**Kick-off: self-driving low-lift pallet truck**

Our warehouse customers move full pallets between dock, buffer and racking all day, and can't find drivers for it. They want a battery-electric pallet truck that drives these routes itself, and that anyone can take over on foot. We plan 300 a year.

**Work**
- 1500 kg, load centre 600 mm from the fork face, at 1 m/s on smooth, dry indoor concrete; 5 % dock ramps laden.
- Pallets 800 × 1200 and 1000 × 1200 mm with 100 mm openings. The EN 13698-1 pallet leaves 600 mm between its outer blocks, around a 145 mm centre block.
- Carry the pallet at least 70 mm off the floor, and raise it within 8 s.
- Loads stand up to 1700 mm high, pallet included. Navigation must see all round over them, and read the position labels on customers' ceilings.
- Three hours of mixed work per charge. One person swaps the battery without tools.

**Limits**, with the hand control parked
- 950 mm wide, 2000 mm long, 2300 mm high; turning radius 1800 mm.
- 400 kg with battery, for goods lifts.
- 30 mm ground clearance, for dock plates.

**Must fit**
- Our fleet touchscreen, 285 × 225 × 42 mm, VESA 75.
- ISO 3691-4 for driverless trucks.

**Cost**
Build cost below 9,000 euro, tooling included.

**Shop**
We are an ordinary industrial-truck maker, with machining, sheet metal, sawing, welding, tube bending, coating and assembly. Regular suppliers do forgings, castings of every kind, extrusions, stampings, rubber and plastic parts, printed parts, springs, gears, hydraulics and electronics.

---

## What the load does to the truck

The payload weighs 14.7 kN. The load rollers stand 980 mm from the fork face with the forks down and 933 mm with them up; the drive wheel is 230 mm on the other side.

- Rollers, forks up: 14.7 × 830 / 1163 = 10.5 kN, or 5.3 kN per fork.
- Drive wheel, forks down: 14.7 × 380 / 1210 = 4.6 kN, plus about 2.7 kN of the truck's own weight when the castors carry nothing, gives 7.3 kN.
- Ramp: truck and load are 1837 kg. A 5 % slope takes 0.90 kN and rolling at 2 % takes 0.36 kN, together 1.26 kN.
- I also allow for a load 50 mm off centre: 14.7 × 0.05 = 0.74 kN m of roll, which adds 0.74 / 0.39 = 1.9 kN to one fork's rollers.

## Layout: only the forks rise

| Question | Chosen | Alternative | Why it loses |
|---|---|---|---|
| What rises | Fork frame alone | Body and forks together | The low safety lidar would rise 95 mm with them, and the cylinder would lift battery and body too |
| Frame guide | Parallel links | Vertical rails | Rails only guide; the levers that push the rods would still be needed, and they can guide as well |
| Traction | One steered drive wheel, two sprung castors | Two driven wheels | Two sets of traction motor, gears, brake and inverter strain the cost aim |
| Navigation sensors | On a pole | On the body | A 1700 mm load hides everything behind it |

The battery stands upright in a well between pole and tiller. The body is then only 545 mm from nose to fork face, and the battery lifts straight out.

## Getting 1500 kg up inside a 100 mm opening

The forks are 55 mm high, with their tops at 90 mm lowered and 185 mm raised. They measure 560 mm over both, 20 mm clear of the outer blocks on each side. The 85 mm rollers stay below the fork tops.

One cylinder lifts the frame. Two levers, 135 mm long, guide its heel and push rods through the forks. Each rod turns a rocker, whose 125 mm arm swings the rollers down by the same 95 mm. An upper link of the levers' length keeps the frame upright. The price is that the frame swings 135 × (1 − cos 20.6°) = 8.6 mm away from the body at mid stroke, so a rubber lip closes that gap.

The rods work hardest with the forks down and the load off centre. One fork's rollers then carry about 7.2 kN, frame included, and its rod 7.2 × 125 / 26 = 35 kN. A 40 × 20 mm bar over 932 mm would buckle at π² × 210,000 × 26,700 / 932² = 64 kN, only 1.8 times the load, where 3 is usual. So the bar is 25 mm deep, for 64 × 1.25³ = 125 kN, and narrows to 20 mm only at its end over the rocker's shaft, which it clears by 2 mm. Its adjusting screw has M20 × 2.5 at one end and M20 × 1.5 at the other, so a turn changes the rod by 1 mm and levels the forks finely. The screw's 39 mm of thread is far thinner than the bar, but lies near the rod's end, where the rod bows little. Weighted by the square of that bow, it adds (2.8 / 4030 + 3.8 / 5340) / (466 / 52,100) = 16 % to the rod's give. That leaves 125 / 1.16 = 108 kN, 3.1 times the load. The bar's axis lies 4.5 mm below the pins' line, the screw's 2 mm; with the bow, that makes about 95 MPa in the bar and 380 MPa in the screw's core, against yields of 345 and 750 MPa.

The 20 mm rod pins see 17.5 kN × 17 mm / 781 mm³ = 380 MPa in bending. That rules out plain structural steel, so they are hardened 42CrMo4, which yields at about 750 MPa.

## Force and torque, axis by axis

| Axis | Needed | Available |
|---|---|---|
| Drive wheel, 210 mm | 38 N m on the level, 132 N m on the ramp | 4 N m × 26.4, less gear losses: 100 N m continuous, 240 N m peak |
| Steering | 0.6 × 7.3 kN × 94 mm / 4 = 103 N m | 28 N m × 5, less gear losses: 130 N m |
| Lift | 14.7 kN plus about 1.2 kN of frame | 19.6 kN at 100 bar, 21.6 kN at the relief valve's 110 bar |

A 50 mm bore needs 15.9 kN / 1963 mm² = 8.1 MPa before friction. At 2.1 l/min it rises 17.8 mm/s, so 95 mm takes 5.3 s. Friction of 0.1 in four joints a side adds about 8 × 26 kN × 0.1 × 10 / 126 = 1.7 kN, which the 19.6 kN still covers.

The drive wheel overhangs its gear case. Its 7.3 kN becomes about 11.5 kN on the near taper roller bearing and 4.2 kN on the far one. The unit turns ±90° on a crossed roller ring with a static rating of 50.9 kN.

The drive wheel is rigid. The castors are sprung at 24 N/mm, from 400 N as set to about 760 N at their stop, so they steady the truck without lifting the drive wheel off an uneven floor.

## Stopping, and who is in charge

The 8 N m brake gives 8 × 26.4 / 0.105 = 2.0 kN at the floor, or 1.1 m/s² laden. On the level the truck stops from 1 m/s in 0.46 m, plus 0.15 m of reaction. Down a 5 % ramp the brake leaves only 0.6 m/s², so routes hold the truck to 0.8 m/s there. Nothing enforces that, and from 1 m/s the truck needs 0.83 + 0.15 = 0.98 m there. A field of 0.74 m, enough on the level, would be 0.24 m short, so the front lidar's field is set to reach 1.1 m. That leaves little for the lidar's error and a worn brake: 10 % less torque needs 1.16 m. The field must be lengthened to suit, from laden stops measured on a ramp. Forks first, the tip sensors see only 150 mm, so self-driving speed there is 0.2 m/s.

A safety controller separate from the navigation computer drops contactor, drive torque, brake coil and lowering valve. By hand, the throttles count only with the tiller 12 to 73° down from upright.

Parked 10° forward, the tiller's head would stand 75 mm ahead of the bumper. So the tiller parks upright: its head stays 12 mm behind the bumper's front, and the battery still passes 29 mm behind it on its way out. Up there only the depth camera watches, and routes avoid overhangs. Neither surely protects someone leaning in over the bumper, so that must be tested.

## A pole that sees over the load

The scanner's window is about 1990 mm up; a raised 1700 mm load ends at 1785 mm. The ceiling camera sits beside the scanner. A 300 N push at the head, 1.15 m above the flange, puts 345 N m / 13,470 mm³ = 26 MPa into the 80 × 3 mm tube. The touchscreen hangs from a collar on the pole.

## Materials and processes at 300 a year

| Pieces | Material | Process | What it asks of the shape |
|---|---|---|---|
| Cheeks, deck, ribs, links | S355 | Laser cut, welded | Pivots reamed after welding; picked shims take up the scatter |
| Forks, arch | S235, 6 and 5 mm | Laser cut, bent | One thickness; open channel |
| Levers, rockers, fork tips | Cast steel | Investment cast | Only bores and threads are machined |
| Gear case | Cast iron | Sand cast, milled | Draft; stock on machined faces |
| Traction gears | 16MnCr5 | Hobbed, case hardened | Keyed or cut on their shafts |
| Pivot pins | 42CrMo4 | Turned, hardened, ground | Circlip grooves, cross holes or press seats |
| Cover | ABS, 3 mm | Vacuum formed | 3° draft, broad radii |
| Tiller head shells | PA6-GF30 | Injection moulded | 3 mm walls, 3° draft |

The cost aim decides the cover: a forming tool has one side, while a mould for so large a part can't be paid off at this volume. I accept moulds for the small tiller parts, which need ribs, bosses and a good grip.

Motors, brake, power pack, wheels, bearings, bushes, battery, sensors and controllers are bought.

## Cables that must survive steering

The drive unit's cables rise through the steering ring and make a free loop, over 500 mm long, above the deck, so steering bends them instead of wringing them. The fork cable has its own loop, and each tip sensor's lead runs in a steel tube in the fork's bend. The pressure hose bends at no less than 100 mm.

## Assembly and service

1. Mill and ream the deck's weldment, weld it to the chassis, then ream lever pivots and castor guides before the arch closes them in.
2. Build the linkage into the forks; pin the frame to the chassis and cylinder.
3. Raise the drive unit from below. Fit pack, castors and electrics.
4. Fit the tiller, the well and the bench-built pole, then skirt and cover. Bleed the lift and level the forks.

Four screws free the cover. A thumb screw frees the 14 kg battery.

## Check against the brief

| Target | Verdict |
|---|---|
| 1500 kg at 600 mm | Met for rods, rod pins and cylinder as worked above; levers, rockers, the other pins and forks to be tested, with the heel welds estimated near 50 MPa |
| 1 m/s | Met nose first on the level with nothing to spare: the motor's limit of 2400 rpm gives 91 rpm on 210 mm, 1.0 m/s until the tyre wears; the larger wheel below gives 1.1 m/s. 0.8 m/s down ramps. **Missed** when self-driving forks first (0.2 m/s) or steered past 30° (0.08 m/s): can the buyer's routes bear that, or must sensors with longer fields guard these moves? |
| 5 % ramp | Within peak torque, above continuous; motor heating to be tested |
| Pallets | Openings met: 10 mm over the forks, 20 mm a side, 37 mm beside the centre block; crossing bottom boards to be tested |
| 70 mm off the floor, in 8 s | Met: 85 mm, 5.3 s |
| View over load, ceiling labels | View met by about 200 mm; label reading to be tested |
| Three hours | 1.44 kWh at an estimated 0.4 kW is 3.6 h; to be tested |
| Battery swap | Met: 14 kg, one thumb screw |
| 950 × 2000 × 2300 mm | Met: 842 × 1695 × 2021 mm |
| Turning radius 1800 mm | Met: about 1540 mm, at the bumper's corners |
| 400 kg | Met: 337 kg |
| 30 mm clearance | **Missed**: 18 mm under the gear case, 21 mm under the roller bogies, 12 mm under the lowered tips' skids |
| Touchscreen | Met: 285 × 225 × 42 mm drawn, on VESA 75 holes |
| ISO 3691-4 | To be tested, also with someone leaning in over the bumper; the lower speed down ramps has no monitor of its own, so the lidar's field must suffice for 1 m/s there, with a worn brake too |
| 9,000 euro | Not costed; served by the formed cover, cut plates and single traction drive; to be priced with tooling before release |

The gear case is low because its large gear is 150 mm across beside a 210 mm wheel. I keep the reduction, so the drive wheel must grow to 210 + 2 × 12 = 234 mm, with a 9 N m brake. The ramp then takes 1.26 kN × 0.117 m = 147 N m, so motor heating must be tested with that wheel. The motor clears today's wheel by only 10 mm, and a larger first gear would strike the axle, so both gear pairs must be laid out anew for a higher motor, and deck, cable loop and battery rise with it. The castor forks would hang at 26 mm untrimmed, so they are ordered to end at 30 mm, just below their axles. Because of the tips' skids, routes cross dock plates with the forks up, and the manual asks the same of drivers. Under 85 mm rollers the bogies can't rise, so do the buyer's dock plates need more than 21 mm there, and may trucks cross them only with the forks up?

The model that follows doesn't have the larger drive wheel, its brake and the new gears yet; release waits for them and the buyer's answers.

design.py (build123d, millimetres) builds the pieces and their assembly, and ends with product, the parts list, where each made piece names the folder of its shop programs. Its other words: bodies: what moves as one, the first standing still; joins: how the copies of a body hold; joints: a tree, each at 0 in the pose drawn; stops: copies that meet at the end of a range; loops: pins that close a linkage; couples: gears, screws, belts and cables; rolls: how it runs on the floor; springs: their two ends; cables: drawn only; order: each copy with the way it comes from, and how far; show: about six seconds of the product at work; along: threaded on before the wire is fixed; bends: pressed aside as the other moves; carries: the load of its use; yearly: how many are made in a year; spec: the ratings, loads, sizes and flows of such a product; drives: what moves each axis; tools: tool points with their payload. Part 1 of 5:

FILE: design.py
"""Self-driving low-lift pallet truck, 1500 kg, with its forks raised. The nose points to -y; the fork face is y = 0."""
import functools
import math

from build123d import *


SIDES = (-1, 1)
PITCH = {3: 0.5, 4: 0.7, 5: 0.8, 6: 1, 8: 1.25, 10: 1.5, 12: 1, 16: 1.5, 20: 2.5}  # ISO 261 coarse; M12 is a sensor's, M16 that of cable glands and oil plugs
LEAD_IN, BUSH_LEAD_INS = 0.5, {18: 1, 23: 1.5, 28: 1.5}  # chamfer at the mouth of each seat; that of an ISO 3547 bush is as wide as its wall, and clears the bend under its flange
lead_in = lambda d: BUSH_LEAD_INS.get(d, LEAD_IN)
EDGE_BREAK = 0.3  # on the cut edges of plates that a hand meets and that are too large to tumble
SHIM_T, SIDE_ROOM, CLIP_SHIM_T = 2, 2.5, 3  # welded lugs stand SIDE_ROOM off a bush's flange; shims there and under each circlip are picked to suit the weldment
sin, cos, tan = (lambda a: math.sin(math.radians(a))), (lambda a: math.cos(math.radians(a))), (lambda a: math.tan(math.radians(a)))


def polar(r, angle, centre=(0, 0)):
    return centre[0] + r * cos(angle), centre[1] + r * sin(angle)


def ring_of(count, pcd, first=0, centre=(0, 0)):
    return [polar(pcd / 2, first + 360 * k / count, centre) for k in range(count)]


def four(w, h, centre=(0, 0)):
    return [(centre[0] + a * w / 2, centre[1] + b * h / 2) for a in SIDES for b in SIDES]


def level(points, z):
    return [(p[0], p[1], z) for p in points]


def both(*half):
    """The corners of one side, followed by their mirror image in x."""
    return [*half, *((-c[0], *c[1:]) for c in reversed(half))]


# ---------------------------------------------------------------- body
WIDTH, NOSE = 842, -545
BASE_TOP, BASE_T = 68, 12
BUMPER_H, BUMPER_DEEP, BUMPER_R, BUMPER_END, RAIL_T = 30, 30, 200, -16, 5
ARCH_HALF, ARCH_TOP_HALF, KNEE, TOP, ARCH_T, ARCH_R = 365, 212, 400, 740, 5, 50
ARCH_FRONT, ARCH_REAR = -180, -4
ARCH_LINE = both((ARCH_HALF, BASE_TOP), (ARCH_HALF, KNEE, ARCH_R), (ARCH_TOP_HALF, TOP, ARCH_R))
SLOPE = math.degrees(math.atan2(ARCH_HALF - ARCH_TOP_HALF, TOP - KNEE))
RIM_T, GATE = 6, ((319, 400), (180, 708))  # the opening in the rear frame: its knee and its top corner
BACK_Y, BACK_T, BACK_PLAY, FINGER = -15, 3, 3, 28  # the panel that the bulkhead slides over, and the room left in its slots over the risen bulkhead (ISO 13854)
LIP_T, LIP_W = 2, 14  # the rubber lip on the bulkhead's edge
BACK_SCREWS = both((340, 120), (340, 380), (234, 645), (120, 724))
COVER_T, COVER_LOW, COVER_REAR, COVER_DRAFT, COVER_EDGE = 3, 165, ARCH_FRONT - 1, 3, 22
COVER_FACETS = ((64, 90), (12, 120))  # from the side to the front: each facet's angle in plan, and the radius after it
COVER_PLANS = {100: (150, -485, 306), 430: (146, -476, 284), 760: (130, -432, 198)}  # height: half the front, its y, x of the outer corner
BULGE_Y, BULGE_LOW, BULGE_R, BULGE_BLEND = -375, 540, (72, 124), 50  # the swell in front of the tiller turret
PLATE_HALF, PLATE_Y, PLATE_R, PLATE_T, PLATE_TOP, SEAM = 140, -343, 68, 10, TOP - ARCH_T, 2  # the black top plate in the cover's notch
COVER_SCREW_SIDE, COVER_SCREW_TOP = (-203, 183), (160, -198)
SKIRT_T, SKIRT_TOP = 2, 171
SKIRT_SCREW_Z, SKIRT_SCREW_X, POST_W, POST_T = 84, 105, 36, 6
STOP_AT, STOP_DISC, SPEAKER_AT, SPEAKER_D, SPEAKER_HOLES = (-118, 664), 80, (-125, 503), 70, 70  # (y, z) on the slopes
BUTTONS_AT, ARCH_SCREWS = [(-105, 590 - 47 * k) for k in range(3)], [(SPEAKER_AT[0] + s * 22, 440) for s in SIDES]  # the cable's clip behind the two screws isn't drawn
DATA_PLATE, DATA_PLATE_T, DATA_PLATE_AT, DATA_RIVETS = (100, 86), 1, (-114, 240), four(88, 74)
# ---------------------------------------------------------------- chassis
LUG_T, CHEEK_X, CHEEK_FRONT, CHEEK_REAR = 12, 171, -405, -112
DECK_Z, DECK_T = 395, 20
DECK_TOP, CHEEK_OUT, PLATE_Z = DECK_Z + DECK_T, CHEEK_X + LUG_T, PLATE_TOP - PLATE_T
TOWER_X, TOWER_Y, TOWER_T = 118, -270, 8
BRACE_Y, BRACE_H, TURRET_GUSSET_X = PLATE_Y + 1, 70, 56
DECK_BEAM, DECK_BEAM_Y, DECK_CLAMPS = (264, 60), -148, four(356, 230, (0, -243))
CASTOR_X, CASTOR_Y, CASTOR_D, CASTOR_W, CASTOR_H, CASTOR_TRAIL, CASTOR_HOLES, SEAT_T = 252, -370, 74, 30, 105, 25, (62, 46), 10
CASTOR_TRAVEL, STEM_D, STEM_PLAY, STEM_SPIGOT, GUIDE, CASTOR_PEG = 15, 25, 0.06, 22, (36, 28, 90), (-34, 0)  # each castor's stem slides in a bushed tube
CASTOR_SPRING = {"wire": 5.6, "outer": 51, "active_coils": 4.5, "free_length": 79, "fitted_length": 62}  # 24 N/mm: 400 N as set, 760 N at the bump stop
SLIDE_TOP, BUSH_WALL = CASTOR_H + SEAT_T, 1.5
GUIDE_Z, SEATS_Z = SLIDE_TOP + CASTOR_TRAVEL + BUSH_WALL, [SLIDE_TOP + CASTOR_SPRING["fitted_length"] + up for up in (0, 28)]
STEM_TOP = GUIDE_Z + GUIDE[2] + BUSH_WALL
# ---------------------------------------------------------------- forks and lift linkage
LIFT, FORK_L, FORK_W, FORK_H, FORK_T, FORK_BEND, FORK_X = 95, 1150, 170, 55, 6, 8, 195  # 560 over both, for the 600 between the blocks of an EN 13698-1 pallet
PAYLOAD, LOAD_CENTRE = 1500, 600
FORK_TOP, TIP_Y, WINDOW_HALF, WINDOW_Y = 90 + LIFT, 1040, 47, (812, 1084)
BULKHEAD_T, BULKHEAD = 12, ((305, 420), (178, 700))
SKID_X, SKID_HEEL, SKID_ANGLE = 27, (WINDOW_Y[1] - TIP_Y + 10, -79), 15  # the ribs under each tip that lift the rollers onto a pallet's bottom board
TIP_SENSOR_AT, PALLET_SENSOR_AT = (0, 82, -24), (60, FORK_TOP + 30)
CONDUIT, CONDUIT_AT = (16, 2, TIP_Y + BULKHEAD_T), (FORK_X - FORK_W / 2 + FORK_T + FORK_BEND, FORK_TOP - FORK_T - FORK_BEND)  # each tip's lead and its M8 plug pass through a tube in the fork's inner bend
CONDUIT_Y, CONDUIT_HOLE, CABLE_BUSH = -BULKHEAD_T - 4, 16.5, (10, 12, 8, 15)  # the bush's bore, outside, length and flange
ROLLER_D, ROLLER_W, ROLLER_PITCH, BOGIE_X, BOGIE_T = 85, 70, 108, 36, 10
PIN_D, PIN_PLAY, BUSH_D = 20, 0.04, 23
LEVER_ARM, LEVER_CRANK, LEVER_CRANK_ANGLE, LEVER_W, CRANK_W, LEVER_WEB = 135, 37.5, -116, 60, 32, 20
LUG_GAP = LEVER_W + 2 * (BUSH_WALL + SIDE_ROOM)
RIB_X, HEEL_X, LEVER_LUG_X = FORK_X - LUG_GAP / 2 - LUG_T, FORK_X + LUG_GAP / 2, FORK_X + LEVER_WEB / 2 + BUSH_WALL + SIDE_ROOM
ROCKER_ARM, ROCKER_CRANK, ROCKER_CRANK_ANGLE, ROCKER_X, ROCKER_EAR_X = 125, 28, 112, (22, 40, 49, 63), 60  # faces of its lugs and cheeks, and of the ears that pass the conduit
ROCKER_HEEL, ROCKER_LIP, ROCKER_LIP_SLOPE, ROCKER_TROUGH_R = (-19, -14, 4), (-14, -5), 60, 12  # its hub runs from cheek to cheek as a trough under the shaft
ROD_W, ROD_H, ROD_DROP, EYE_D, CLEVIS_T = 40, 20, 2, 32, 10
ROD_DEEP, ROD_NECK = 25, 60  # the bar's depth against buckling, and how far before the crank pin it narrows to ROD_H, to clear the rocker and its shaft
# A screw with a coarse and a fine end sets each rod's length by 1 a turn; its 3 turns each way move the lowered fork's end by 14
ADJUSTER_D, ADJUSTER_FINE, ADJUSTER_FLATS, ADJUSTER, ADJUSTER_AT, RUN_OUT, LOCK_NUT = 20, 1.5, 24, (49, 12, 46), 121, 3, (30, 10)  # lengths of coarse end, hexagon and fine end; ISO 4035 nuts
ROD_BLOCK, ROD_BLOCKS_AT = (40, 30), (60, 151)  # length and height of the tapped blocks, and their places from the rod's pin
ROD_FROM = ROD_BLOCKS_AT[1] + ROD_BLOCK[0]
LEVER_TILT = math.degrees(math.asin(LIFT / 2 / LEVER_ARM))
HEEL_PIN, ROCKER_PIN = (-60, 90 + LIFT), (855, 45 + LIFT)  # (y, z); lowered, the load axle is 980 from the fork face
ROCKER_TILT = -math.degrees(math.asin((ROCKER_PIN[1] - ROLLER_D / 2) / ROCKER_ARM))
CHASSIS_PIN = polar(-LEVER_ARM, LEVER_TILT, HEEL_PIN)
ROD_PIN = polar(LEVER_CRANK, LEVER_TILT + LEVER_CRANK_ANGLE, HEEL_PIN)
CRANK_PIN = polar(ROCKER_CRANK, ROCKER_TILT + ROCKER_CRANK_ANGLE, ROCKER_PIN)
BOGIE_PIN = polar(ROCKER_ARM, ROCKER_TILT, ROCKER_PIN)
BOGIE_PEG_R, BOGIE_PEG_ANGLE, BOGIE_EYES = 31, 116, (21, 18)  # the rocker's pegs stop the bogie plates' top edges
BOGIE_ROCK = math.degrees(math.acos((BOGIE_EYES[0] + 4) / BOGIE_PEG_R) + math.asin(2 * (BOGIE_EYES[0] - BOGIE_EYES[1]) / ROLLER_PITCH))
BOGIE_RANGE = [ROCKER_TILT + BOGIE_PEG_ANGLE - 90 + s * BOGIE_ROCK for s in SIDES]
ROD_L, ROD_TILT = math.dist(ROD_PIN, CRANK_PIN), math.degrees(math.atan2(CRANK_PIN[1] - ROD_PIN[1], CRANK_PIN[0] - ROD_PIN[0]))
STIFFENER_X = FORK_W / 2 - FORK_T - LUG_T
LINK_PIN = (CHASSIS_PIN[0], 485)  # the upper link is as long as the levers and parallel to them
RIB_PIN = polar(LEVER_ARM, LEVER_TILT, LINK_PIN)
RIB_TOP, HEEL_LUG_TOP, RAM_EYE = RIB_PIN[1] + 55, 400, 22
HEEL_TAIL = (40, 260, 8)  # ribs and heel lugs run on under the fork's top: at full depth so far, then tapering to their end and its height
LINK_T, LINK_X, LINK_TUBE = 8, (RIB_X - 14, RIB_X + LUG_T + BUSH_WALL + 2), (42, 5, 360)  # for the weldments' scatter: 2 at each bush's flange, which shims take up, and 6 inside
RAM_Y, RAM_FOOT, RAM_SHUT, RAM_D, RAM_LUG_T, FOOT_LUG_X, RAM_LUG_X = -58, 372, 210, 40, 15, 34, 24
BARREL_D, BARREL_BORE, BARREL_Z, GLAND_TOP, RAM_FLOOR, PORT_AT, PORT_D = 60, 50, (16, 166), 182, 22, (0, 17, -22), 13.16  # from the foot pin
PISTON = (5, 8, 10)  # lengths of its plate, seal groove and guide
GLAND_THREAD, SEAL_CONE = (55, 1.5), (53, 6)  # the seal passes clear of the thread, and enters the bore by a cone of 14 degrees
RAM_TOP, GLAND_LOW, PISTON_LOW = RAM_FOOT + RAM_SHUT + LIFT, RAM_FLOOR + sum(PISTON) + LIFT, RAM_FLOOR + PISTON[0] - RAM_SHUT
# ---------------------------------------------------------------- drive unit and steering
DRIVE_Y, WHEEL_D, WHEEL_W = NOSE + 315, 210, 94
BACKLASH = 0.05  # modules taken off each tooth's thickness
FINAL, FIRST, STEER = (2, 17, 73), (1.25, 19, 117), (2.5, 20, 100)  # module and teeth of each pair
centres = lambda pair: pair[0] * (pair[1] + pair[2]) / 2
AXLE_Z, LAY_UP, MOTOR_UP = WHEEL_D / 2, centres(FINAL), centres(FINAL) + centres(FIRST)
SNOUT_X, SEAT_X, MOTOR_X, CASE_BACK, CASE_FLOOR, CASE_RIM, GASKET_T, LID_T = 16, 26, 52, 54, 68, 113, 0.5, 20  # along the axle
LID_X, TAPER_BEARINGS = CASE_RIM + GASKET_T, {30208: (40, 80, 19.75, 18, 16), 30205: (25, 52, 16.25, 15, 13)}  # ISO 355: bore, outside, widths in all, of cone and of cup
FINAL_X, FIRST_X, HUB_X, HUB_TAPER, AXLE_END, TAIL_SHIM = (71, 93), (95, 109), (-38, 14), 1 / 10, -66, 2
MOTOR_D, MOTOR_L, MOTOR_PILOT, MOTOR_FLANGE, BRAKE_L, BRAKE_PCD, ENCODER_L = 120, 150, 60, 12, 43, 90, 16
MOTOR_EARS, PILOT_RING, PILOT_RING_X = four(36, 136), (55, 3), MOTOR_X + 7
GEAR_Z, GEAR_T, SLEW = 345, 25, (80, 165, 22)
SLEW_SEAT, SLEW_PLAY, SERVO_PILOT, SENSOR_PILOT = 3, 0.04, 50, 20  # its recess in the deck, and the H7 bores that centre motor and encoder
SLEW_Z, SLEW_INNER, SLEW_OUTER = DECK_Z + SLEW_SEAT - SLEW[2], ring_of(10, 97, 18), ring_of(10, 148)
CASE_BOLTS, CASE_DOWELS = four(36, 84, (83, 0)), ring_of(2, 108, 90, (83, 0))
LID_SCREWS = [(up, s * side) for up, side in ((-76, 44), (-18, 87), (54, 87), (126, 82), (200, 55)) for s in SIDES]
LID_DOWELS, LID_JACKS = ([(up, s * 87) for s in SIDES] for up in (18, 36))  # two lid screws in the jacking threads push the lid off
DOWEL_FLOAT = 0.5  # in lid and steering gear the second dowel stands in a slot, with this room toward the first and away from it
OIL_PLUGS, BREATHER_AT = [(-70, 0), (38, 52)], (208, 0)  # drain, and filler at the level: 0.4 l of SAE 80W-90, in which both gears dip
TIGHT, CUP_PRESS = 0.01, 0.04  # ball bearings: k5 shafts and N7 housings, but the layshaft's outer rings slide in H7; taper rollers: n6 and P7
PINION_ANGLE, SENSOR_ANGLE, PEG_R, PEG_ANGLE, STEER_RANGE = -72, -43.2, 105, 98, 90
PINION_AT, SENSOR_AT = (polar(centres(STEER), a, (0, DRIVE_Y)) for a in (PINION_ANGLE, SENSOR_ANGLE))
SERVO_HOLES, SENSOR_HOLES = ring_of(4, 70, 45), ring_of(3, 34, 90)
CARTRIDGE_D, CARTRIDGE_FLANGE, CARTRIDGE_LOW = 58, (80, 4), -42  # the pinion's housing, from the deck's top; the teeth pass through its bore in the deck
PINION_BEARINGS, PINION_JOURNAL, SERVO_SHAFT = (-40, -16), 25 + TIGHT, 40  # two 6005 take the teeth's 2.2 kN with 4.3 kN at most, and the gearbox gives only torque
AHEAD_R, AHEAD_ANGLE, AHEAD_ZONE, AHEAD_GROOVE, AHEAD_GAP, AHEAD_L = 100, 200, 30, (20, 8), 1.5, 66  # a sensor sees the gear's face so far each side of straight ahead, and grooves beyond
AHEAD_AT = polar(AHEAD_R, AHEAD_ANGLE, (0, DRIVE_Y))
AHEAD_ARCS = [sorted(AHEAD_ANGLE + s * (a + 6) for a in (AHEAD_ZONE, STEER_RANGE)) for s in SIDES]
DECK_PEGS = [polar(PEG_R, 90 + s * PEG_ANGLE, (0, DRIVE_Y)) for s in SIDES]
# ---------------------------------------------------------------- battery and electrics
BATTERY, BATTERY_Y, WELL_FLOOR, WELL_T = (220, 142, 268), -258, 475, 2
WELL_HALF, WELL_L = BATTERY[0] / 2 + 2 * WELL_T, BATTERY[1] + 2
WELL_SCREWS, SOCKET_AT, SOCKET_HOLES = four(260, 100), (-65, -30), 62
CATCH_AT, KEY_W, KEY_T, CATCH_T = (127, -15), 20, 6, 6  # a tooth at the well's mouth lets the battery in one way only, and carries its catch
PANEL, PANEL_Z, PANEL_BOLTS = (390, 218, 6), 283, four(2 * CHEEK_X + LUG_T, 180, (0, -8))
# electrical units: width, height and depth, place, and the plate that carries them
UNITS = {"Traction controller": ((120, 150, 46), (-49, -8), "panel"), "Main contactor": ((50, 50, 46), (142, -58), "panel"), "Main fuse": ((36, 70, 36), (50, 52), "panel"), "Steering fuse": ((30, 44, 30), (148, 72), "panel"),
         "Computer": ((130, 90, 46), (195, 335), "cheek"), "Converter": ((70, 46, 32), (280, 150), "cheek"), "Key relay": ((40, 48, 38), (175, 236), "cheek"),
         "Safety controller": ((100, 70, 46), (255, 570), "left tower"), "Steering controller": ((100, 70, 34), (-255, 570), "right tower"), "Fork junction": ((70, 30, 34), (-108, 320), "bulkhead")}
BOARD, BOARD_AT, BOARD_HOLES, BOARD_RISE = (120, 100, 1.6), (340, 335), four(110, 90), 10
BOARD_PLUGS = {"supply": (-36, -38), "key": (-8, -38), "sounder": (14, -38), "drives": (35, -38), "computer": (-50, 0), "safety": (-36, 38), "switches": (-13, 38), "valve": (10, 38), "tiller": (34, 38)}
PACK_AT, PACK_BOLTS, PACK_STUDS, PACK_PORT = (262, -285, 295), both((70, -48)), (-24, -6), 88
CLEAT_AT, CLEAT_HOLES, CLEAT_H = (-161, -391), 28, 50  # the cleat that anchors the motor's leads
LOOM_Z, LOOM_X, LOOM_R, LOOM_LANE = (424, 434, 444, 452), 102, 50, 6  # their heights, the reach and radius of their free loop over the deck, and how far inside it the safety encoder's lead runs
FORK_GLAND = (-64, -33)  # anchors the loop of the fork frame's cable
LIDAR_Y, LIDAR_TOP, LIDAR_W, LIDAR_HOLES, LIDAR_PLUGS = -486, 156, 60, four(40, 40), [(-36, 20, z) for z in (-12, -30)]  # it hangs head down, its axis 4 ahead of the skirt
LEDGE_W, LEDGE_T = 100, 4
LIFT_SWITCHES = [(0, RAM_Y, PLATE_Z), (-110, -125, DECK_TOP)]  # over the piston rod and under the link tube
# ---------------------------------------------------------------- pole, head and screen
POLE_Y, POLE_D, POLE_WALL, POLE_TOP, FLANGE, FLANGE_T, POLE_BOLTS = -105, 80, 3, 1828, 140, 10, four(104, 104)
GUSSET, POLE_CAP_T, CAP_SCREWS, POLE_DOWELS = (28, 65, 6), 10, ring_of(4, 54, 45), both((54, 26))
BOX, BOX_Y, BOX_T = (135, 170, 146), -113, 2
HOOD_SCREWS, CLINCH_HOLE, GROMMET_HOLE = [(s * 55, 14) for s in SIDES], 5.4, 12
SCANNER_Y, SCANNER_HOLES, UP_CAMERA_Y, INDICATOR_Z, INDICATOR = -12, four(36, 36), 62, 52, (62, 50, 6)
CAMERA_AT, CAMERA_TILT, CAMERA_W, CAMERA_SCREWS = (-105, 100), 20, 100, four(60, 36, (0, 106))  # (y, z) from the foot of the head's front wall
LAMP_AT, LAMP_TILT, LAMP_W, LAMP_SCREWS, PILOT_AT = (-45, 34), 35, 90, [(-26, 52), (26, 52)], (-40, 16)
HEAD_LEADS = CAMERA_AT[1] + 6, LAMP_SCREWS[0][1]  # heights of the cable holes behind camera and lamp
SCREEN, SCREEN_AT, VESA = (285, 225, 42), (-195, 1562), 75  # VESA 75
COLLAR_D, COLLAR_WALL, COLLAR_H, SCREEN_PLATE_T, COLLAR_SCREWS = 95, 7, 105, 6, (-30, 30)
COLLAR_SHIFT = (COLLAR_D - POLE_D) / 2 - COLLAR_WALL  # its screws draw it against the pole
# ---------------------------------------------------------------- tiller
TILLER_Y, TILLER_Z, TILLER_LEAN, TILLER_SWING, HEAD_BEND = -398, 790, 0, 85, 20  # parked upright, its head stays behind the bumper's front
TURRET_H, TURRET_SCREWS, TURRET_PEG_R, FOOT_D, FOOT_T, FELT_T = 68, ring_of(4, 86, 45), 55, 124, 10, 2
FOOT_TOP = PLATE_TOP + FELT_T + FOOT_T
TURRET_PEG_D = 10
ANGLE_SCREWS, SPINDLE_SEAT, SPINDLE_TAIL, SPINDLE_ENDS, ANGLE_GRUB = ring_of(2, 61), 25 + TIGHT, 19.96, (-96, FOOT_TOP - PLATE_Z - 5), 20
KNUCKLE_D, KNUCKLE_T, KNUCKLE_DISC_T, FOOT_CHEEK_X, FOOT_CHEEK_T = 80, 4, 12, 43.3, 8
ARM_W, ARM_D, ARM_WALL, ARM_R, ARM_FROM, ARM_TO = 80, 50, 3, 6, 24, 276
ANCHOR_R, ANCHOR_ANGLE, SPRING_TOP = 20, 225, (6, 189)  # the gas spring's pins, on the foot and in the arm: upright, they stand 1 under its free length
DEADMAN_ANGLE, DEADMAN_X, DEADMAN_SCREWS, DRIVE_ZONE = 315, 17, both((22, 41)), (12, 73)  # the hinge's sensor sees the knuckle's band only over this part of the swing
LINER_T, FILLER_T = 4, 8  # plastic beside the cable's slot, and its depth in the band's openings
GLUE_GAPS = (0.4, 0.1)  # for gap-filling epoxy: at each side of the plastic, and in degrees at each end
DEADMAN_WINDOW, CABLE_SLOT = (18, 26), (8, 170, 284)  # widths and degrees: at both ends of the swing the nearest steel is 8.6 from the sensor; the cable's slot is too narrow for a finger
ARM_SCREWS = both((21, 75))  # the cable's clip behind them isn't drawn
HEAD_PLAN = both((50, -12, 22), (90, 40, 60), (80, 146, 40), (24, 192, 22))  # across and along the head
NECK_HALF, NECK, CROWN_TOP, HEAD_WALL, HEAD_DRAFT = 42, (174, 238), 256, 3, 3
HEAD_FRONT_DEEP, HEAD_BACK_DEEP, NECK_DEEP, HUMP = 34, 44, (48, 40), 18  # from the parting of the two shells
GRIP_D, GRIP_PATH, GRIP_CORNER = 30, [(50, 26), (188, 54, 28), (195, 178, 28), (80, 206)], 48
CORE_D, CORE_WALL, CORE_Z, CORE_END, CORE_RIBS = 16, 2, 3, 0.62, (0.38, 0.56)  # the steel tube in the grips, and its cradles, in shares of each bar
THROTTLE_AT, THROTTLE_X, BELLY_AT, BELLY_TRAVEL, KEY_AT, CARD_AT, CHARGE_LAMP_D, THUMBS_AT = 206, 43.5, 240, 4, 92, 132, 14, both((46, 112))
HEAD_SCREWS, PANEL_SCREWS, CARD_SCREWS = both((66, 50), (54, 142), (173, 72), (110, 199)), both((28, 66), (16, 158)), ring_of(2, 48)
TONGUE_Z, TONGUE_T, TONGUE_BOLTS = CORE_D / 2 - CORE_Z, 8, both(*[(24, y) for _, y in HEAD_SCREWS[:2]])
HEAD_BLEND, RIB_ROOT = HEAD_WALL / 2, 0.8  # radii where the shells' walls meet, and at the roots of their ribs and bosses
HEAD_GATE, HEAD_GATE_DEEP = (14, CROWN_TOP), 2.2  # on the crown's free face, under the belly button and between its bosses
PLUNGER_D, THROTTLE_SOCKET = 12, 23.5
BELLY_PIN, BELLY_PIN_X, BELLY_PIN_AT, BELLY_PIN_SEAT, BELLY_RIBS = (8, 60), 27, 223, 7.9, (226, 225)  # two pins guide the cap over 30, so that it slides when pressed up to 60 off its axis
UNIT_FOOT = 4.5
EDGE_LEAD, SWITCH_HOLES, PINION_SCREW, HUB_SCREWS = (-335, -250), 36, -35, [(-35, 75), (35, 75)]

# ---------------------------------------------------------------- sketches and features
UP = (Align.CENTER, Align.CENTER, Align.MIN)
X, Y, Z = Vector(1, 0, 0), Vector(0, 1, 0), Vector(0, 0, 1)
CUT = Mode.SUBTRACT


def outline(*corners):
    """A face through corners (x, y); a third number rounds that corner, or chamfers it if negative."""
    points, ends = [Vector(c[0], c[1]) for c in corners], []
    for k, (corner, p) in enumerate(zip(corners, points)):
        size = corner[2] if len(corner) > 2 else 0
        a, b = (points[k - 1] - p).normalized(), (points[(k + 1) % len(points)] - p).normalized()
        half = math.radians(a.get_angle(b)) / 2
        back = size / math.tan(half) if size > 0 else -size
        crown = p + (a + b).normalized() * (size / math.sin(half) - size) if size > 0 else None
        ends.append((p + a * back, crown, p + b * back))
    edges = []
    for (start, crown, end), following in zip(ends, ends[1:] + ends[:1]):
        if crown is not None:
            edges.append(Edge.make_three_point_arc(start, crown, end))
        elif (end - start).length > 1e-6:
            edges.append(Edge.make_line(start, end))
        if (following[0] - end).length > 1e-6:
            edges.append(Edge.make_line(end, following[0]))
    return upward(edges)


def upward(edges):
    face = Face(Wire(edges))
    return face if face.normal_at().Z > 0 else -face


def oblong(w, h, r=0, at=(0, 0)):
    return outline(*[(at[0] + a * w / 2, at[1] + b * h / 2, r) for a, b in ((1, -1), (1, 1), (-1, 1), (-1, -1))])


def around(*eyes):
    """The face inside a taut band round circles (x, y, r), given anticlockwise."""
    ways = [math.degrees(math.atan2(b[1] - a[1], b[0] - a[0]) - math.acos((a[2] - b[2]) / math.dist(a[:2], b[:2]))) for a, b in zip(eyes, eyes[1:] + eyes[:1])]
    edges = []
    for k, (a, b) in enumerate(zip(eyes, eyes[1:] + eyes[:1])):
        wrap = (ways[k] - ways[k - 1]) % 360
        edges.append(Edge.make_three_point_arc(*[polar(a[2], ways[k - 1] + wrap * f, a) for f in (0, 0.5, 1)]))
        edges.append(Edge.make_line(polar(a[2], ways[k], a), polar(b[2], ways[k], b)))
    return upward(edges)


def sector(inner, outer, start, end):
    arcs = [Edge.make_three_point_arc(polar(r, start), polar(r, (start + end) / 2), polar(r, end)) for r in (inner, outer)]
    return upward([*arcs, *(Edge.make_line(polar(inner, a), polar(outer, a)) for a in (start, end))])


def shifted(line, by):
    """An open line of corners (x, y, r), moved to its left."""
    points, out = [Vector(c[0], c[1]) for c in line], []
    ways = [(b - a).normalized() for a, b in zip(points, points[1:])]
    for corner, p, a, b in zip(line, points, ways[:1] + ways, ways + ways[-1:]):
        q = p + Z.cross(a + b) * (by / (1 + a.dot(b)))
        out.append((q.X, q.Y, corner[2] - by * math.copysign(1, a.cross(b).Z)) if len(corner) > 2 else (q.X, q.Y))
    return out


def inside(corners, by):
    """The face that lies so far inside anticlockwise corners."""
    return outline(*shifted([corners[-1], *corners, corners[0]], by)[1:-1])


def strip(line, t):
    """The section of a bent sheet: one face follows the line, and the metal lies to its left."""
    return outline(*line, *reversed(shifted(line, t)))


def teeth(module, count):
    """An involute spur gear of 20 degrees, with a tooth on +x."""
    pitch = module * count / 2
    base, tip, root = pitch * cos(20), pitch + module, pitch - 1.25 * module
    involute = lambda r: math.degrees(math.sqrt(max((r / base) ** 2 - 1, 0)) - math.acos(min(base / r, 1)))
    half = lambda r: 90 / count - math.degrees(BACKLASH * module / 2 / pitch) + involute(pitch) - involute(r)
    foot, edges = max(base, root), []
    for k in range(count):
        a, b = 360 * k / count, 360 * (k + 1) / count
        for s in SIDES:
            edges.append(Edge.make_three_point_arc(*[polar(r, a + s * half(r)) for r in (foot, (foot + tip) / 2, tip)]))
            if foot > root:
                edges.append(Edge.make_line(polar(root, a + s * half(foot)), polar(foot, a + s * half(foot))))
        edges.append(Edge.make_three_point_arc(*[polar(tip, a + s * half(tip)) for s in (-1, 0, 1)]))
        edges.append(Edge.make_line(polar(root, a + half(foot)), polar(root, b - half(foot))))
    return upward(edges)


def facing(at, way, x=None):
    """A place whose z points along way."""
    way = Vector(way).normalized()
    return Location(Plane(tuple(at), x_dir=x or (Y if abs(way.X) > 0.999 else X - way * way.X), z_dir=way))


def rod(d, length, *starts, way=Z, mode=Mode.ADD):
    with Locations(*[facing((*p, 0)[:3], way) for p in starts or [(0, 0, 0)]]):
        Cylinder(d / 2, length, align=UP, mode=mode)


def bore(d, depth, *mouths, way=Z):
    rod(d, depth, *mouths, way=way, mode=CUT)


def countersink(d, *mouths, way=Z):
    """The lead-in of holes of that diameter."""
    with Locations(*[facing((*p, 0)[:3], way) for p in mouths]):
        Cone(d / 2 + lead_in(d), d / 2 - lead_in(d), 2 * lead_in(d), align=UP, mode=CUT)


def pivot_bore(d, length, *mouths):
    """Seats for a pin or bush, with a lead-in at both ends."""
    mouths = [Vector(p) for p in mouths or [(0, 0)]]
    bore(d, length, *mouths)
    countersink(d, *mouths)
    countersink(d, *[p + Z * length for p in mouths], way=-Z)


def dowel_slot(d, length, at):
    """A dowel's seat that is close in x and free in y, with a lead-in at z = 0."""
    upright(around(*[(at[0], at[1] + s * DOWEL_FLOAT, d / 2) for s in SIDES]), 0, length, CUT)
    with Locations(at):
        Cone(d / 2 + DOWEL_FLOAT + LEAD_IN, d / 2 - LEAD_IN, DOWEL_FLOAT + 2 * LEAD_IN, align=UP, mode=CUT)


def blind(d, depth, *mouths, way=Z):
    """Drilled holes that end in the drill's point."""
    with Locations(*[facing(p, way) for p in mouths]):
        add(Solid.revolve(Plane.XZ * outline((0, 0), (d / 2, 0), (d / 2, depth), (0, depth + 0.3 * d)), 360, Axis.Z), mode=CUT)


def tapped(d, depth, *mouths, way=Z):
    """Blind threads, drilled three pitches deeper."""
    blind(d - PITCH[d], depth + 3 * PITCH[d], *mouths, way=way)
    bore(d, depth, *mouths, way=way)


def block(xs, ys, zs, mode=Mode.ADD):
    with Locations((sum(xs) / 2, sum(ys) / 2, sum(zs) / 2)):
        Box(*(abs(b - a) for a, b in (xs, ys, zs)), mode=mode)


def lathe(*corners, mode=Mode.ADD):
    """Revolves corners (radius, z) about z."""
    revolve(Plane.XZ * outline(*corners), Axis.Z, mode=mode)


def across(face, x0, x1, mode=Mode.ADD):
    """Extrudes a side view (y, z) from x0 to x1."""
    extrude(Plane.YZ.offset(min(x0, x1)) * face, abs(x1 - x0), dir=X, mode=mode)


def along(face, y0, y1, mode=Mode.ADD):
    """Extrudes a front view (x, z) from y0 to y1."""
    extrude(Plane.XZ.offset(-min(y0, y1)) * face, abs(y1 - y0), dir=Y, mode=mode)


def upright(face, z0, z1, mode=Mode.ADD):
    """Extrudes a plan (x, y) from z0 to z1."""
    extrude(Pos(0, 0, z0) * face, z1 - z0, dir=Z, mode=mode)


def drafted(face, z0, z1, draft=1, mode=Mode.ADD):
    """Extrudes a plan that narrows from z0 to z1."""
    extrude(Pos(0, 0, z0) * (face if z1 > z0 else -face), abs(z1 - z0), taper=draft, mode=mode)


def boss(d, z0, z1, *places, draft=1, mode=Mode.ADD):
    """Cones that are d across at z0 and widen toward z1."""
    with Locations(*level(places or [(0, 0)], z0)):
        Cone(d / 2, d / 2 + (z1 - z0) * tan(draft), z1 - z0, align=UP, mode=mode)


def creases(solid):
    """The edges at which two faces meet at an angle."""
    normals = {}
    for face in solid.faces():
        for edge in face.edges():
            normals.setdefault(edge, []).append(face.normal_at(edge @ 0.5))
    return [edge for edge, pair in normals.items() if pair[0].get_angle(pair[-1]) > 3]


def break_edges(plate, t, holes=False):
    """Chamfers the outline of a flat or bent plate of thickness t on both faces, and its round holes if asked."""
    chamfer([e for e in creases(plate) if abs(e.length - t) > 0.01 and (holes or not e.is_closed)], EDGE_BREAK)


# ---------------------------------------------------------------- cover
def cover_plan(z, inset=0):
    """The cover's faceted front at height z, as a line from left to right."""
    shares = [math.prod((z - b) / (a - b) for b in COVER_PLANS if b != a) for a in COVER_PLANS]
    half, front, corner = (sum(f * v for f, v in zip(shares, sizes)) for sizes in zip(*COVER_PLANS.values()))
    (steep, outer_r), (flat, inner_r) = COVER_FACETS
    y = front + (corner - half) * tan(flat)
    return shifted(both((-corner - (-100 - y) / tan(steep), -100), (-corner, y, outer_r), (-half, front, inner_r)), inset)


@functools.cache
def cover_body(inset, past=0):
    """The solid under the cover's skin, or under a face that lies inset below it; past carries it on beyond the trimmed edges."""
    low, high = min(COVER_PLANS), max(COVER_PLANS)
    with BuildPart() as body:
        loft([Pos(0, 0, z) * outline(*cover_plan(z, inset)) for z in COVER_PLANS])
        with Locations(Pos(0, BULGE_Y, BULGE_LOW) * Rot(0, 0, 90)):
            Cone(BULGE_R[0] - inset, BULGE_R[1] - inset, high - BULGE_LOW, align=UP)
        swell = body.faces().filter_by(GeomType.CONE).sort_by(Axis.Y)[0]
        fillet([e for e in swell.edges() if e.center().Z < high - 1], BULGE_BLEND + inset)
        arch = [(x, low - 10 if z == BASE_TOP else z, *r) for x, z, *r in ARCH_LINE]
        loft([Plane.XZ.offset(-y) * outline(*shifted(arch, inset + (COVER_REAR - y) * tan(COVER_DRAFT))) for y in (COVER_REAR + 50, NOSE)], ruled=True, mode=Mode.INTERSECT)
        shoulders = [e for e in body.edges() if e.center().Z > low + 1 and e.center().Y < COVER_REAR and is_crease(body.part, e)]
        fillet(shoulders, COVER_EDGE - inset)
        block((-WIDTH, WIDTH), (NOSE, COVER_REAR + past), (COVER_LOW - past, high), Mode.INTERSECT)
    return body.part


def is_crease(solid, edge):
    normals = [f.normal_at(edge @ 0.5) for f in solid.faces() if any(edge.is_same(e) for e in f.edges())]
    return normals[0].get_angle(normals[-1]) > 3


def on_side(side, y, z, inset=0):
    """A place on the cover's drafted side, facing out."""
    way = Vector(side * cos(COVER_DRAFT), -sin(COVER_DRAFT), 0)
    return facing(Vector(side * (ARCH_HALF - (COVER_REAR - y) * tan(COVER_DRAFT)), y, z) - way * inset, way, x=Z)


def on_slope(side, y, z):
    """A place on the arch's sloping side, facing out."""
    return facing((side * (ARCH_HALF - (z - KNEE) * tan(SLOPE)), y, z), (side * cos(SLOPE), 0, sin(SLOPE)), x=Y)


def pierce(d, *places):
    with Locations(*places):
        Cylinder(d / 2, 20, mode=CUT)


def plate_front(grow=0):
    """The right half of the top plate's edge, from the turret back to the battery."""
    r = PLATE_R + grow
    return (r, TILLER_Y - r, r - 1), (r, PLATE_Y - grow, 14 - grow), (PLATE_HALF + grow, PLATE_Y - grow, 14 + grow)


def cover_notch():
    return both(*plate_front(SEAM), (PLATE_HALF + SEAM, COVER_REAR + 12))


def make_cover():
    with BuildPart() as p:
        add(cover_body(0))
        add(cover_body(COVER_T, 30), mode=CUT)
        upright(outline(*cover_notch()), TOP - 30, TOP + 5, CUT)
        pierce(7, *[on_side(s, *COVER_SCREW_SIDE) for s in SIDES])
        pierce(7, *level(both(COVER_SCREW_TOP), TOP))
    return p.part


def skirt_line():
    """The skirt's outer face lies just inside the cover's lower edge."""
    (bx, by), corner, front = cover_plan(SKIRT_TOP, COVER_T + 0.8)[:3]
    x = -ARCH_HALF + COVER_T
    run = (x - bx - (by - COVER_REAR) / tan(COVER_FACETS[0][0])) / (1 / tan(COVER_FACETS[0][0]) - tan(COVER_DRAFT))
    return both((x, COVER_REAR), (x + run * tan(COVER_DRAFT), COVER_REAR - run, 60), corner, front)


def make_skirt():
    front, top, body, ledge = skirt_line()[3][1], COVER_SCREW_SIDE[1] + 15, LIDAR_W / 2 + 2, LEDGE_W / 2 + 2
    with BuildPart() as p:
        upright(strip(skirt_line(), SKIRT_T), BASE_TOP, top)
        with Locations(*[on_side(s, COVER_SCREW_SIDE[0] - 20, SKIRT_TOP) * Pos(50, s * 200, 0) for s in SIDES]):
            Box(100, 400, WIDTH, mode=CUT)
        along(outline(*both((ledge + 50, SKIRT_TOP), (ledge + 20, top - 6, 10))), front, front + SKIRT_T)  # bridges the lidar's notch behind the cover
        along(outline(*both((body, BASE_TOP), (body, LIDAR_TOP - 2, 2), (ledge, LIDAR_TOP - 2, 2), (ledge, LIDAR_TOP + LEDGE_T + 4, 2))), NOSE, CHEEK_FRONT, CUT)
        bore(6.6, 100, *[(s * SKIRT_SCREW_X, NOSE, SKIRT_SCREW_Z) for s in SIDES], way=Y)
        pierce(6.6, *[on_side(s, COVER_SCREW_SIDE[0], z) for s in SIDES for z in (SKIRT_SCREW_Z, COVER_SCREW_SIDE[1])])
    return p.part


def make_lidar_bracket():
    back = LIDAR_Y + LIDAR_W / 2 + 6
    with BuildPart() as p:
        across(strip([(LIDAR_Y - LIDAR_W / 2, LIDAR_TOP), (back, LIDAR_TOP, LEDGE_T), (back, BASE_TOP)], LEDGE_T), -LEDGE_W / 2, LEDGE_W / 2)
        fillet(p.edges().filter_by(Axis.Z).group_by(Axis.Y)[0], 12)
        bore(5.5, LEDGE_T, *[(x, LIDAR_Y + y, LIDAR_TOP) for x, y in LIDAR_HOLES])
    return p.part


def post(*heights):
    with BuildPart() as p:
        top = heights[-1] - BASE_TOP + 15
        extrude(outline((0, -POST_W / 2), (top, -POST_W / 2, 5), (top, POST_W / 2, 5), (0, POST_W / 2)), POST_T)
        bore(6, POST_T, *[(z - BASE_TOP, 0) for z in heights])
    return p.part


def make_side_post():
    return post(SKIRT_SCREW_Z, COVER_SCREW_SIDE[1])


def make_front_post():
    return post(SKIRT_SCREW_Z)


def bumper_line(inset, end=BUMPER_END):
    return shifted(both((-WIDTH / 2, end), (-WIDTH / 2, NOSE, BUMPER_R)), inset)


def make_bumper_rail(dressed=True):
    with BuildPart() as p:
        extrude(strip(bumper_line(BUMPER_DEEP), RAIL_T), BUMPER_H)
        bore(8, 50, (-WIDTH / 2, EDGE_LEAD[1], 10), way=X)
        if dressed:
            break_edges(p.part, RAIL_T)
    return p.part


def make_safety_edge():
    with BuildPart() as p:
        extrude(outline(*bumper_line(0)), BUMPER_H)
        fillet([e for e in p.edges() if e.center().Y < BUMPER_END - 1 and abs(e.center().Z - BUMPER_H / 2) > 1], 13)
        extrude(outline(*bumper_line(BUMPER_DEEP, 0)), BUMPER_H, mode=CUT)
    return p.part


# ---------------------------------------------------------------- chassis
def make_base_plate():
    gate = GATE[0][0]
    with BuildPart() as p:
        extrude(outline(*bumper_line(BUMPER_DEEP + RAIL_T + 0.1, ARCH_REAR), *both((gate, ARCH_REAR), (gate, -140, 20), (CHEEK_X, -140), (CHEEK_X, CHEEK_FRONT, 60))), BASE_T)
        bore(132, BASE_T, *both((CASTOR_X, CASTOR_Y)))
        bore(24, BASE_T, EDGE_LEAD)
        break_edges(p.part, BASE_T, holes=True)
    return p.part


def make_arch(dressed=True):
    with BuildPart() as p:
        along(strip(ARCH_LINE, ARCH_T), ARCH_FRONT, ARCH_REAR)
        pierce(22.3, *[on_slope(s, *STOP_AT) for s in SIDES], *[on_slope(1, *at) for at in BUTTONS_AT])  # IEC 60947-5-1 panel holes
        pierce(SPEAKER_D + 1, on_slope(-1, *SPEAKER_AT))
        pierce(5, *[on_slope(-1, *SPEAKER_AT) * Pos(at) for at in four(SPEAKER_HOLES, SPEAKER_HOLES)])
        pierce(4, *[on_slope(-1, *at) for at in ARCH_SCREWS])
        pierce(50, (0, POLE_Y, TOP))
        pierce(11, *[(x, POLE_Y + y, TOP) for x, y in POLE_BOLTS])
        pierce(8.3, *[(x, POLE_Y + y, TOP) for x, y in POLE_DOWELS])
        bore(3.1, ARCH_T, *[(-ARCH_HALF, DATA_PLATE_AT[0] + y, DATA_PLATE_AT[1] + z) for y, z in DATA_RIVETS], way=X)
        if dressed:
            break_edges(p.part, ARCH_T)
    return p.part


def ram_slot(edge):
    """The corners of the slot in which the left ram lug rises, from an opening's top edge."""
    a, b, end = RAM_LUG_X + RAM_LUG_T + BACK_PLAY, RAM_LUG_X - BACK_PLAY, BULKHEAD[1][1] + FINGER
    return (-a, edge, 3), (-a, end, 8), (-b, end, 8), (-b, edge, 3)


def make_rear_frame():
    (low, knee), (high, top) = GATE
    with BuildPart() as p:
        extrude(outline(*shifted(ARCH_LINE, ARCH_T + 0.1), *both((-low, BASE_TOP), (-low, knee, 30), (-high, top, 20), *ram_slot(top))), RIM_T)
        bore(6, RIM_T, *BACK_SCREWS)
    return p.part


def make_back_panel():
    """Ribs and heel lugs rise inside its opening, whose edge the bulkhead covers even when lowered."""
    (low, knee), (high, top) = ((x - 8, z - LIFT - 8) for x, z in BULKHEAD)
    with BuildPart() as p:
        extrude(outline(*shifted(ARCH_LINE, ARCH_T + 2), *both((-low, BASE_TOP), (-low, knee, 30), (-high, top, 10), *ram_slot(top))), BACK_T)
        break_edges(p.part, BACK_T)
        bore(7, BACK_T, *BACK_SCREWS)
    return p.part


def unit_holes(name):
    """The two screws of an electrical unit, at opposite corners of its foot."""
    w, h, _ = UNITS[name][0]
    return [(s * (w / 2 - 6), s * (h / 2 + 6)) for s in SIDES]


def holes_in(plate):
    return [(x + u, y + v) for name, (_, (x, y), on) in UNITS.items() if on == plate for u, v in unit_holes(name)]


def make_cheek():
    with BuildPart() as p:
        extrude(outline((CHEEK_FRONT, BASE_TOP), (-140, BASE_TOP), (CHEEK_REAR, 260, 40), (CHEEK_REAR, DECK_Z), (CHEEK_FRONT, DECK_Z)), LUG_T)
        pivot_bore(PIN_D, LUG_T, CHASSIS_PIN)
        bore(8, LUG_T, *[(PACK_AT[1] + y, PACK_AT[2] + z) for y, z in PACK_BOLTS])
        bore(4, LUG_T, *[(-u, z) for u, z in holes_in("cheek")])
        bore(3, LUG_T, *[(-BOARD_AT[0] - u, BOARD_AT[1] + z) for u, z in BOARD_HOLES])
        tapped(6, 13, *[(CHEEK_FRONT, PANEL_Z + z, LUG_T / 2) for _, z in PANEL_BOLTS[:2]], way=X)
    return p.part

def make_deck():
    with BuildPart() as p:
        extrude(outline(*both((CHEEK_OUT + 8, CHEEK_FRONT - 8, 6), (CHEEK_OUT + 8, CHEEK_REAR, 6), (130, CHEEK_REAR, 20), (70, -18, 10), (FOOT_LUG_X, -18), (FOOT_LUG_X, RAM_Y - 34, 30))), DECK_T)
        rod(CARTRIDGE_D + 2 * DECK_T, DECK_T, PINION_AT)
        bore(134, DECK_T, (0, DRIVE_Y))
        bore(SLEW[1] + SLEW_PLAY, SLEW_SEAT, (0, DRIVE_Y))
        countersink(SLEW[1] + SLEW_PLAY, (0, DRIVE_Y))
        bore(5, DECK_T, *[(x, DRIVE_Y + y) for x, y in SLEW_OUTER], *ring_of(2, CLEAT_HOLES, 0, CLEAT_AT))
        bore(CARTRIDGE_D, DECK_T, PINION_AT)
        bore(5.5, DECK_T, *[(PINION_AT[0] + x, PINION_AT[1] + y) for x, y in SERVO_HOLES], *DECK_CLAMPS)
        bore(SENSOR_PILOT, DECK_T, SENSOR_AT)
        bore(3.4, DECK_T, *[(SENSOR_AT[0] + x, SENSOR_AT[1] + y) for x, y in SENSOR_HOLES])
        bore(12, DECK_T, *DECK_PEGS, AHEAD_AT)
        bore(16, DECK_T, FORK_GLAND)
        bore(4, DECK_T, *ring_of(2, SWITCH_HOLES, 0, LIFT_SWITCHES[1]))
    return p.part


def lug(height, d):
    """A lug that stands height below its hole."""
    with BuildPart() as p:
        extrude(outline(*both((40, -height), (20, 24, 23))), LUG_T)
        pivot_bore(d, LUG_T)
    return p.part


def make_lever_lug():
    return lug(CHASSIS_PIN[1] - BASE_TOP, PIN_D)


def make_link_lug():
    return lug(LINK_PIN[1] - DECK_TOP, BUSH_D)


def make_cylinder_lug():
    with BuildPart() as p:
        extrude(outline(*both((22, -24, 20), (38, DECK_Z - RAM_FOOT))), RAM_LUG_T)
        pivot_bore(BUSH_D, RAM_LUG_T)
    return p.part


def make_tower():
    high, front = PLATE_Z - DECK_TOP, BRACE_Y - TOWER_Y
    with BuildPart() as p:
        extrude(outline((-42, 0), (66, 0), (66, high), (front, high), (front, high - BRACE_H), (-42, high - 130, 40)), TOWER_T)
        extrude(oblong(44, 250, 20, (8, high / 2)), TOWER_T, mode=CUT)
        bore(4, TOWER_T, *[(s * u - TOWER_Y, z - DECK_TOP) for s, hand in zip(SIDES, ("left", "right")) for u, z in holes_in(hand + " tower")])
    return p.part


def make_tower_brace():
    """It takes the tiller's moment from the top plate to the towers."""
    with BuildPart() as p:
        extrude(oblong(2 * TOWER_X, BRACE_H), TOWER_T)
    return p.part


def gusset(w, h, t):
    with BuildPart() as p:
        extrude(outline((0, 0, -5), (w, 0), (w, 6), (5, h), (0, h)), t)
    return p.part


def make_turret_gusset():
    return gusset(42, BRACE_H - 6, GUSSET[2])


def make_deck_beam():
    """It keeps the steering bearing's seat flat under the cylinder's thrust."""
    long, high = DECK_BEAM
    with BuildPart() as p:
        extrude(outline(*both((long / 2, 0), (long / 2, 24), (long / 2 - 50, high, 20))), LUG_T)
    return p.part


def make_top_plate():
    ear_x, ear_y = COVER_SCREW_TOP
    with BuildPart() as p:
        extrude(outline(*both(*plate_front(), (PLATE_HALF, ear_y - 12, 5), (ear_x + 13, ear_y - 12, 5), (ear_x + 13, -150, 5), (90, -150, 10), (90, -24, 10))), PLATE_T)
        break_edges(p.part, PLATE_T)
        extrude(oblong(2 * (WELL_HALF + WELL_T) + 1.4, WELL_L + 2 * WELL_T + 1.4, 1, (0, BATTERY_Y)), PLATE_T, mode=CUT)
        bore(5, PLATE_T, *[(x, BATTERY_Y + y) for x, y in WELL_SCREWS])
        bore(50, PLATE_T, (0, POLE_Y))
        bore(10, PLATE_T, *[(x, POLE_Y + y) for x, y in POLE_BOLTS])
        bore(46, PLATE_T, (0, TILLER_Y))
        bore(6, PLATE_T, *[(x, TILLER_Y + y) for x, y in TURRET_SCREWS], *both(COVER_SCREW_TOP))
        bore(4, PLATE_T, *ring_of(2, SWITCH_HOLES, 0, LIFT_SWITCHES[0]))
        with BuildSketch():  # the turret's stop peg runs in this slot
            SlotArc(Edge.make_three_point_arc(*[polar(TURRET_PEG_R, 270 + s * STEER_RANGE, (0, TILLER_Y)) for s in (-1, 0, 1)]), TURRET_PEG_D + 0.8)
        extrude(amount=PLATE_T, mode=CUT)
    return p.part


def make_castor_seat():
    """Two of them hold each castor's guide to the cheek, and the spring bears under the lower."""
    with BuildPart() as p:
        extrude(outline((CHEEK_OUT - CASTOR_X, -30), (30, -30, 20), (30, 30, 20), (CHEEK_OUT - CASTOR_X, 30)), SEAT_T)
        bore(GUIDE[0] + 0.3, SEAT_T)
        bore(9, SEAT_T, CASTOR_PEG)
    return p.part


def make_castor_guide():
    return sleeve(*GUIDE)


def make_castor_slide():
    with BuildPart() as p:
        extrude(oblong(92, 64, 10), SEAT_T)
        bore(STEM_SPIGOT + 0.2, SEAT_T)
        bore(9, SEAT_T, *four(*CASTOR_HOLES))
        bore(8, SEAT_T, CASTOR_PEG)
    return p.part


def make_castor_stem():
    r, low = (STEM_D - STEM_PLAY) / 2, CASTOR_H + SEAT_T / 2
    with BuildPart() as p:  # plug welded into the slide from below
        lathe((0, low), (STEM_SPIGOT / 2, low, -0.5), (STEM_SPIGOT / 2, SLIDE_TOP), (r, SLIDE_TOP), (r, STEM_TOP, -1), (0, STEM_TOP))
        tapped(10, 20, (0, 0, STEM_TOP), way=-Z)
    return p.part


def make_castor_spring():
    return tube(*(CASTOR_SPRING[size] for size in ("outer", "wire", "fitted_length")))


def make_data_plate():
    with BuildPart() as p:
        extrude(oblong(*DATA_PLATE, 4), DATA_PLATE_T)
        bore(3.2, DATA_PLATE_T, *DATA_RIVETS)
    return p.part


def make_battery_well():
    """One of its two like halves."""
    high, r = PLATE_TOP - WELL_FLOOR, WELL_T
    with BuildPart() as p:
        along(strip([(1 - PLATE_HALF, high), (-WELL_HALF, high, r), (-WELL_HALF, -WELL_T, r + WELL_T), (0, -WELL_T)], WELL_T), -WELL_L / 2, WELL_L / 2)
        pierce(5.5, *level(WELL_SCREWS[:2], high))
        pierce(8, (-CATCH_AT[0], -CATCH_AT[1], high))  # room for the tip of the catch's screw
        upright(oblong(41, 21, 2, SOCKET_AT), -WELL_T, 0, CUT)
        pierce(4.5, *level(ring_of(2, SOCKET_HOLES, 0, SOCKET_AT), 0))
    return p.part


def make_well_end():
    with BuildPart() as p:
        extrude(outline(*both((WELL_HALF - WELL_T / 2, -WELL_T / 2, 3), (WELL_HALF - WELL_T / 2, PLATE_TOP - WELL_FLOOR))), WELL_T)
    return p.part


def make_battery_key():
    tip, root = BATTERY[0] / 2 - 6 - CATCH_AT[0], WELL_HALF + 2 * WELL_T - CATCH_AT[0]
    with BuildPart() as p:
        extrude(outline((tip, -KEY_W / 2, 2), (root, -KEY_W / 2, 2), (root, -20, 3), (8, -20, 3), (8, 20, 3), (root, 20, 3), (root, KEY_W / 2, 2), (tip, KEY_W / 2, 2)), KEY_T)
        bore(6, KEY_T)
    return p.part


def make_battery_catch():
    """It swings clear of the battery when its thumb screw is slackened."""
    with BuildPart() as p:
        extrude(around((0, 0, 11), (-34, 0, 8)), CATCH_T)
        bore(6.6, CATCH_T)
    return p.part


def make_electrical_panel():
    with BuildPart() as p:
        extrude(oblong(*PANEL[:2], 6), PANEL[2])
        bore(6.6, PANEL[2], *PANEL_BOLTS)
        bore(4, PANEL[2], *holes_in("panel"))
    return p.part


def make_io_board():
    with BuildPart() as p:
        extrude(oblong(*BOARD[:2]), BOARD[2])
        bore(3.2, BOARD[2], *BOARD_HOLES)
    return p.part


# ---------------------------------------------------------------- fork frame
def make_bulkhead():
    (low, knee), (high, top), bottom, under = *BULKHEAD, FORK_TOP - FORK_H, FORK_TOP - FORK_T
    a, b = RIB_X, HEEL_X + LUG_T
    with BuildPart() as p:
        extrude(outline(*both((a, bottom), (a, under), (b, under), (b, bottom), (low, bottom, 3), (low, knee, 30), (high, top, 20))), BULKHEAD_T)
        bore(CONDUIT_HOLE, BULKHEAD_T, *both(CONDUIT_AT))
        bore(12, BULKHEAD_T, PALLET_SENSOR_AT)
        bore(4, BULKHEAD_T, *holes_in("bulkhead"))
        break_edges(p.part, BULKHEAD_T)
    return p.part


def make_finger_guard():
    """Its lip lies bent outward on the back panel. At mid stroke the links swing the bulkhead 8.6 away, and the lip straightens and keeps the gap shut."""
    (low, knee), (high, top) = BULKHEAD
    edge = both((-low, FORK_TOP - FORK_H + 4), (-low, knee, 30), (-high, top, 20))
    with BuildPart() as p:
        along(strip(edge, LIP_T), BACK_Y, -1)
        along(strip(edge, LIP_W), BACK_Y, BACK_Y + LIP_T)
    return p.part


def make_fork(dressed=True):
    with BuildPart() as p:
        along(strip(both((FORK_W / 2, -FORK_H), (FORK_W / 2, 0, FORK_BEND + FORK_T)), FORK_T), 0, TIP_Y)
        upright(outline(*both((WINDOW_HALF, WINDOW_Y[0], 12), (WINDOW_HALF, FORK_L))), -FORK_T, 0, CUT)
        across(oblong(24, 44, 11, (ROCKER_PIN[0], ROCKER_PIN[1] - FORK_TOP - 10)), -FORK_W, FORK_W, CUT)  # way in for the rocker shaft
        if dressed:
            break_edges(p.part, FORK_T)
    return p.part


def tip_body(inset, past=0):
    half, long = FORK_W / 2, FORK_L - TIP_Y
    with BuildPart() as p:
        upright(outline(*shifted(both((half, -past), (half, 30, 70), (44, long, 40)), inset)), -FORK_H - past, 1)
        across(outline((-20, -90), (long + 20, -90), *shifted([(long + 20, -16), (30, 0, 100), (-20, 0)], inset)), -half, half, Mode.INTERSECT)
        fillet([e for e in p.edges() if e.center().Z > -24 and e.center().Y > 1 - past and is_crease(p.part, e)], FORK_BEND + FORK_T - inset)
    return p.part


def tip_casting():
    long, (heel, low) = FORK_L - TIP_Y, SKID_HEEL
    skid = outline((heel, low, 5), (long - 6, low + (long - 6 - heel) * tan(SKID_ANGLE), 5), (long - 3, -34), (long - 4, -24), (long - 9, -17), (heel, -7))
    with BuildPart() as p:
        add(tip_body(0))
        add(tip_body(FORK_T, 10), mode=CUT)
        across(outline((15, -FORK_H), (long + 5, -FORK_H), (long + 5, -34)), -FORK_W, FORK_W, CUT)
        upright(outline(*both((WINDOW_HALF, -1), (WINDOW_HALF, WINDOW_Y[1] - TIP_Y, 14))), -20, 1, CUT)
        for s in SIDES:
            across(skid, s * SKID_X, s * (SKID_X + FORK_T))
        rod(10, 12, *level(ring_of(2, SWITCH_HOLES, 0, TIP_SENSOR_AT), TIP_SENSOR_AT[2]))
    return p.part


def make_fork_tip():
    with BuildPart() as p:
        add(tip_casting())
        tapped(4, 8, *level(ring_of(2, SWITCH_HOLES, 0, TIP_SENSOR_AT), TIP_SENSOR_AT[2]))
    return p.part
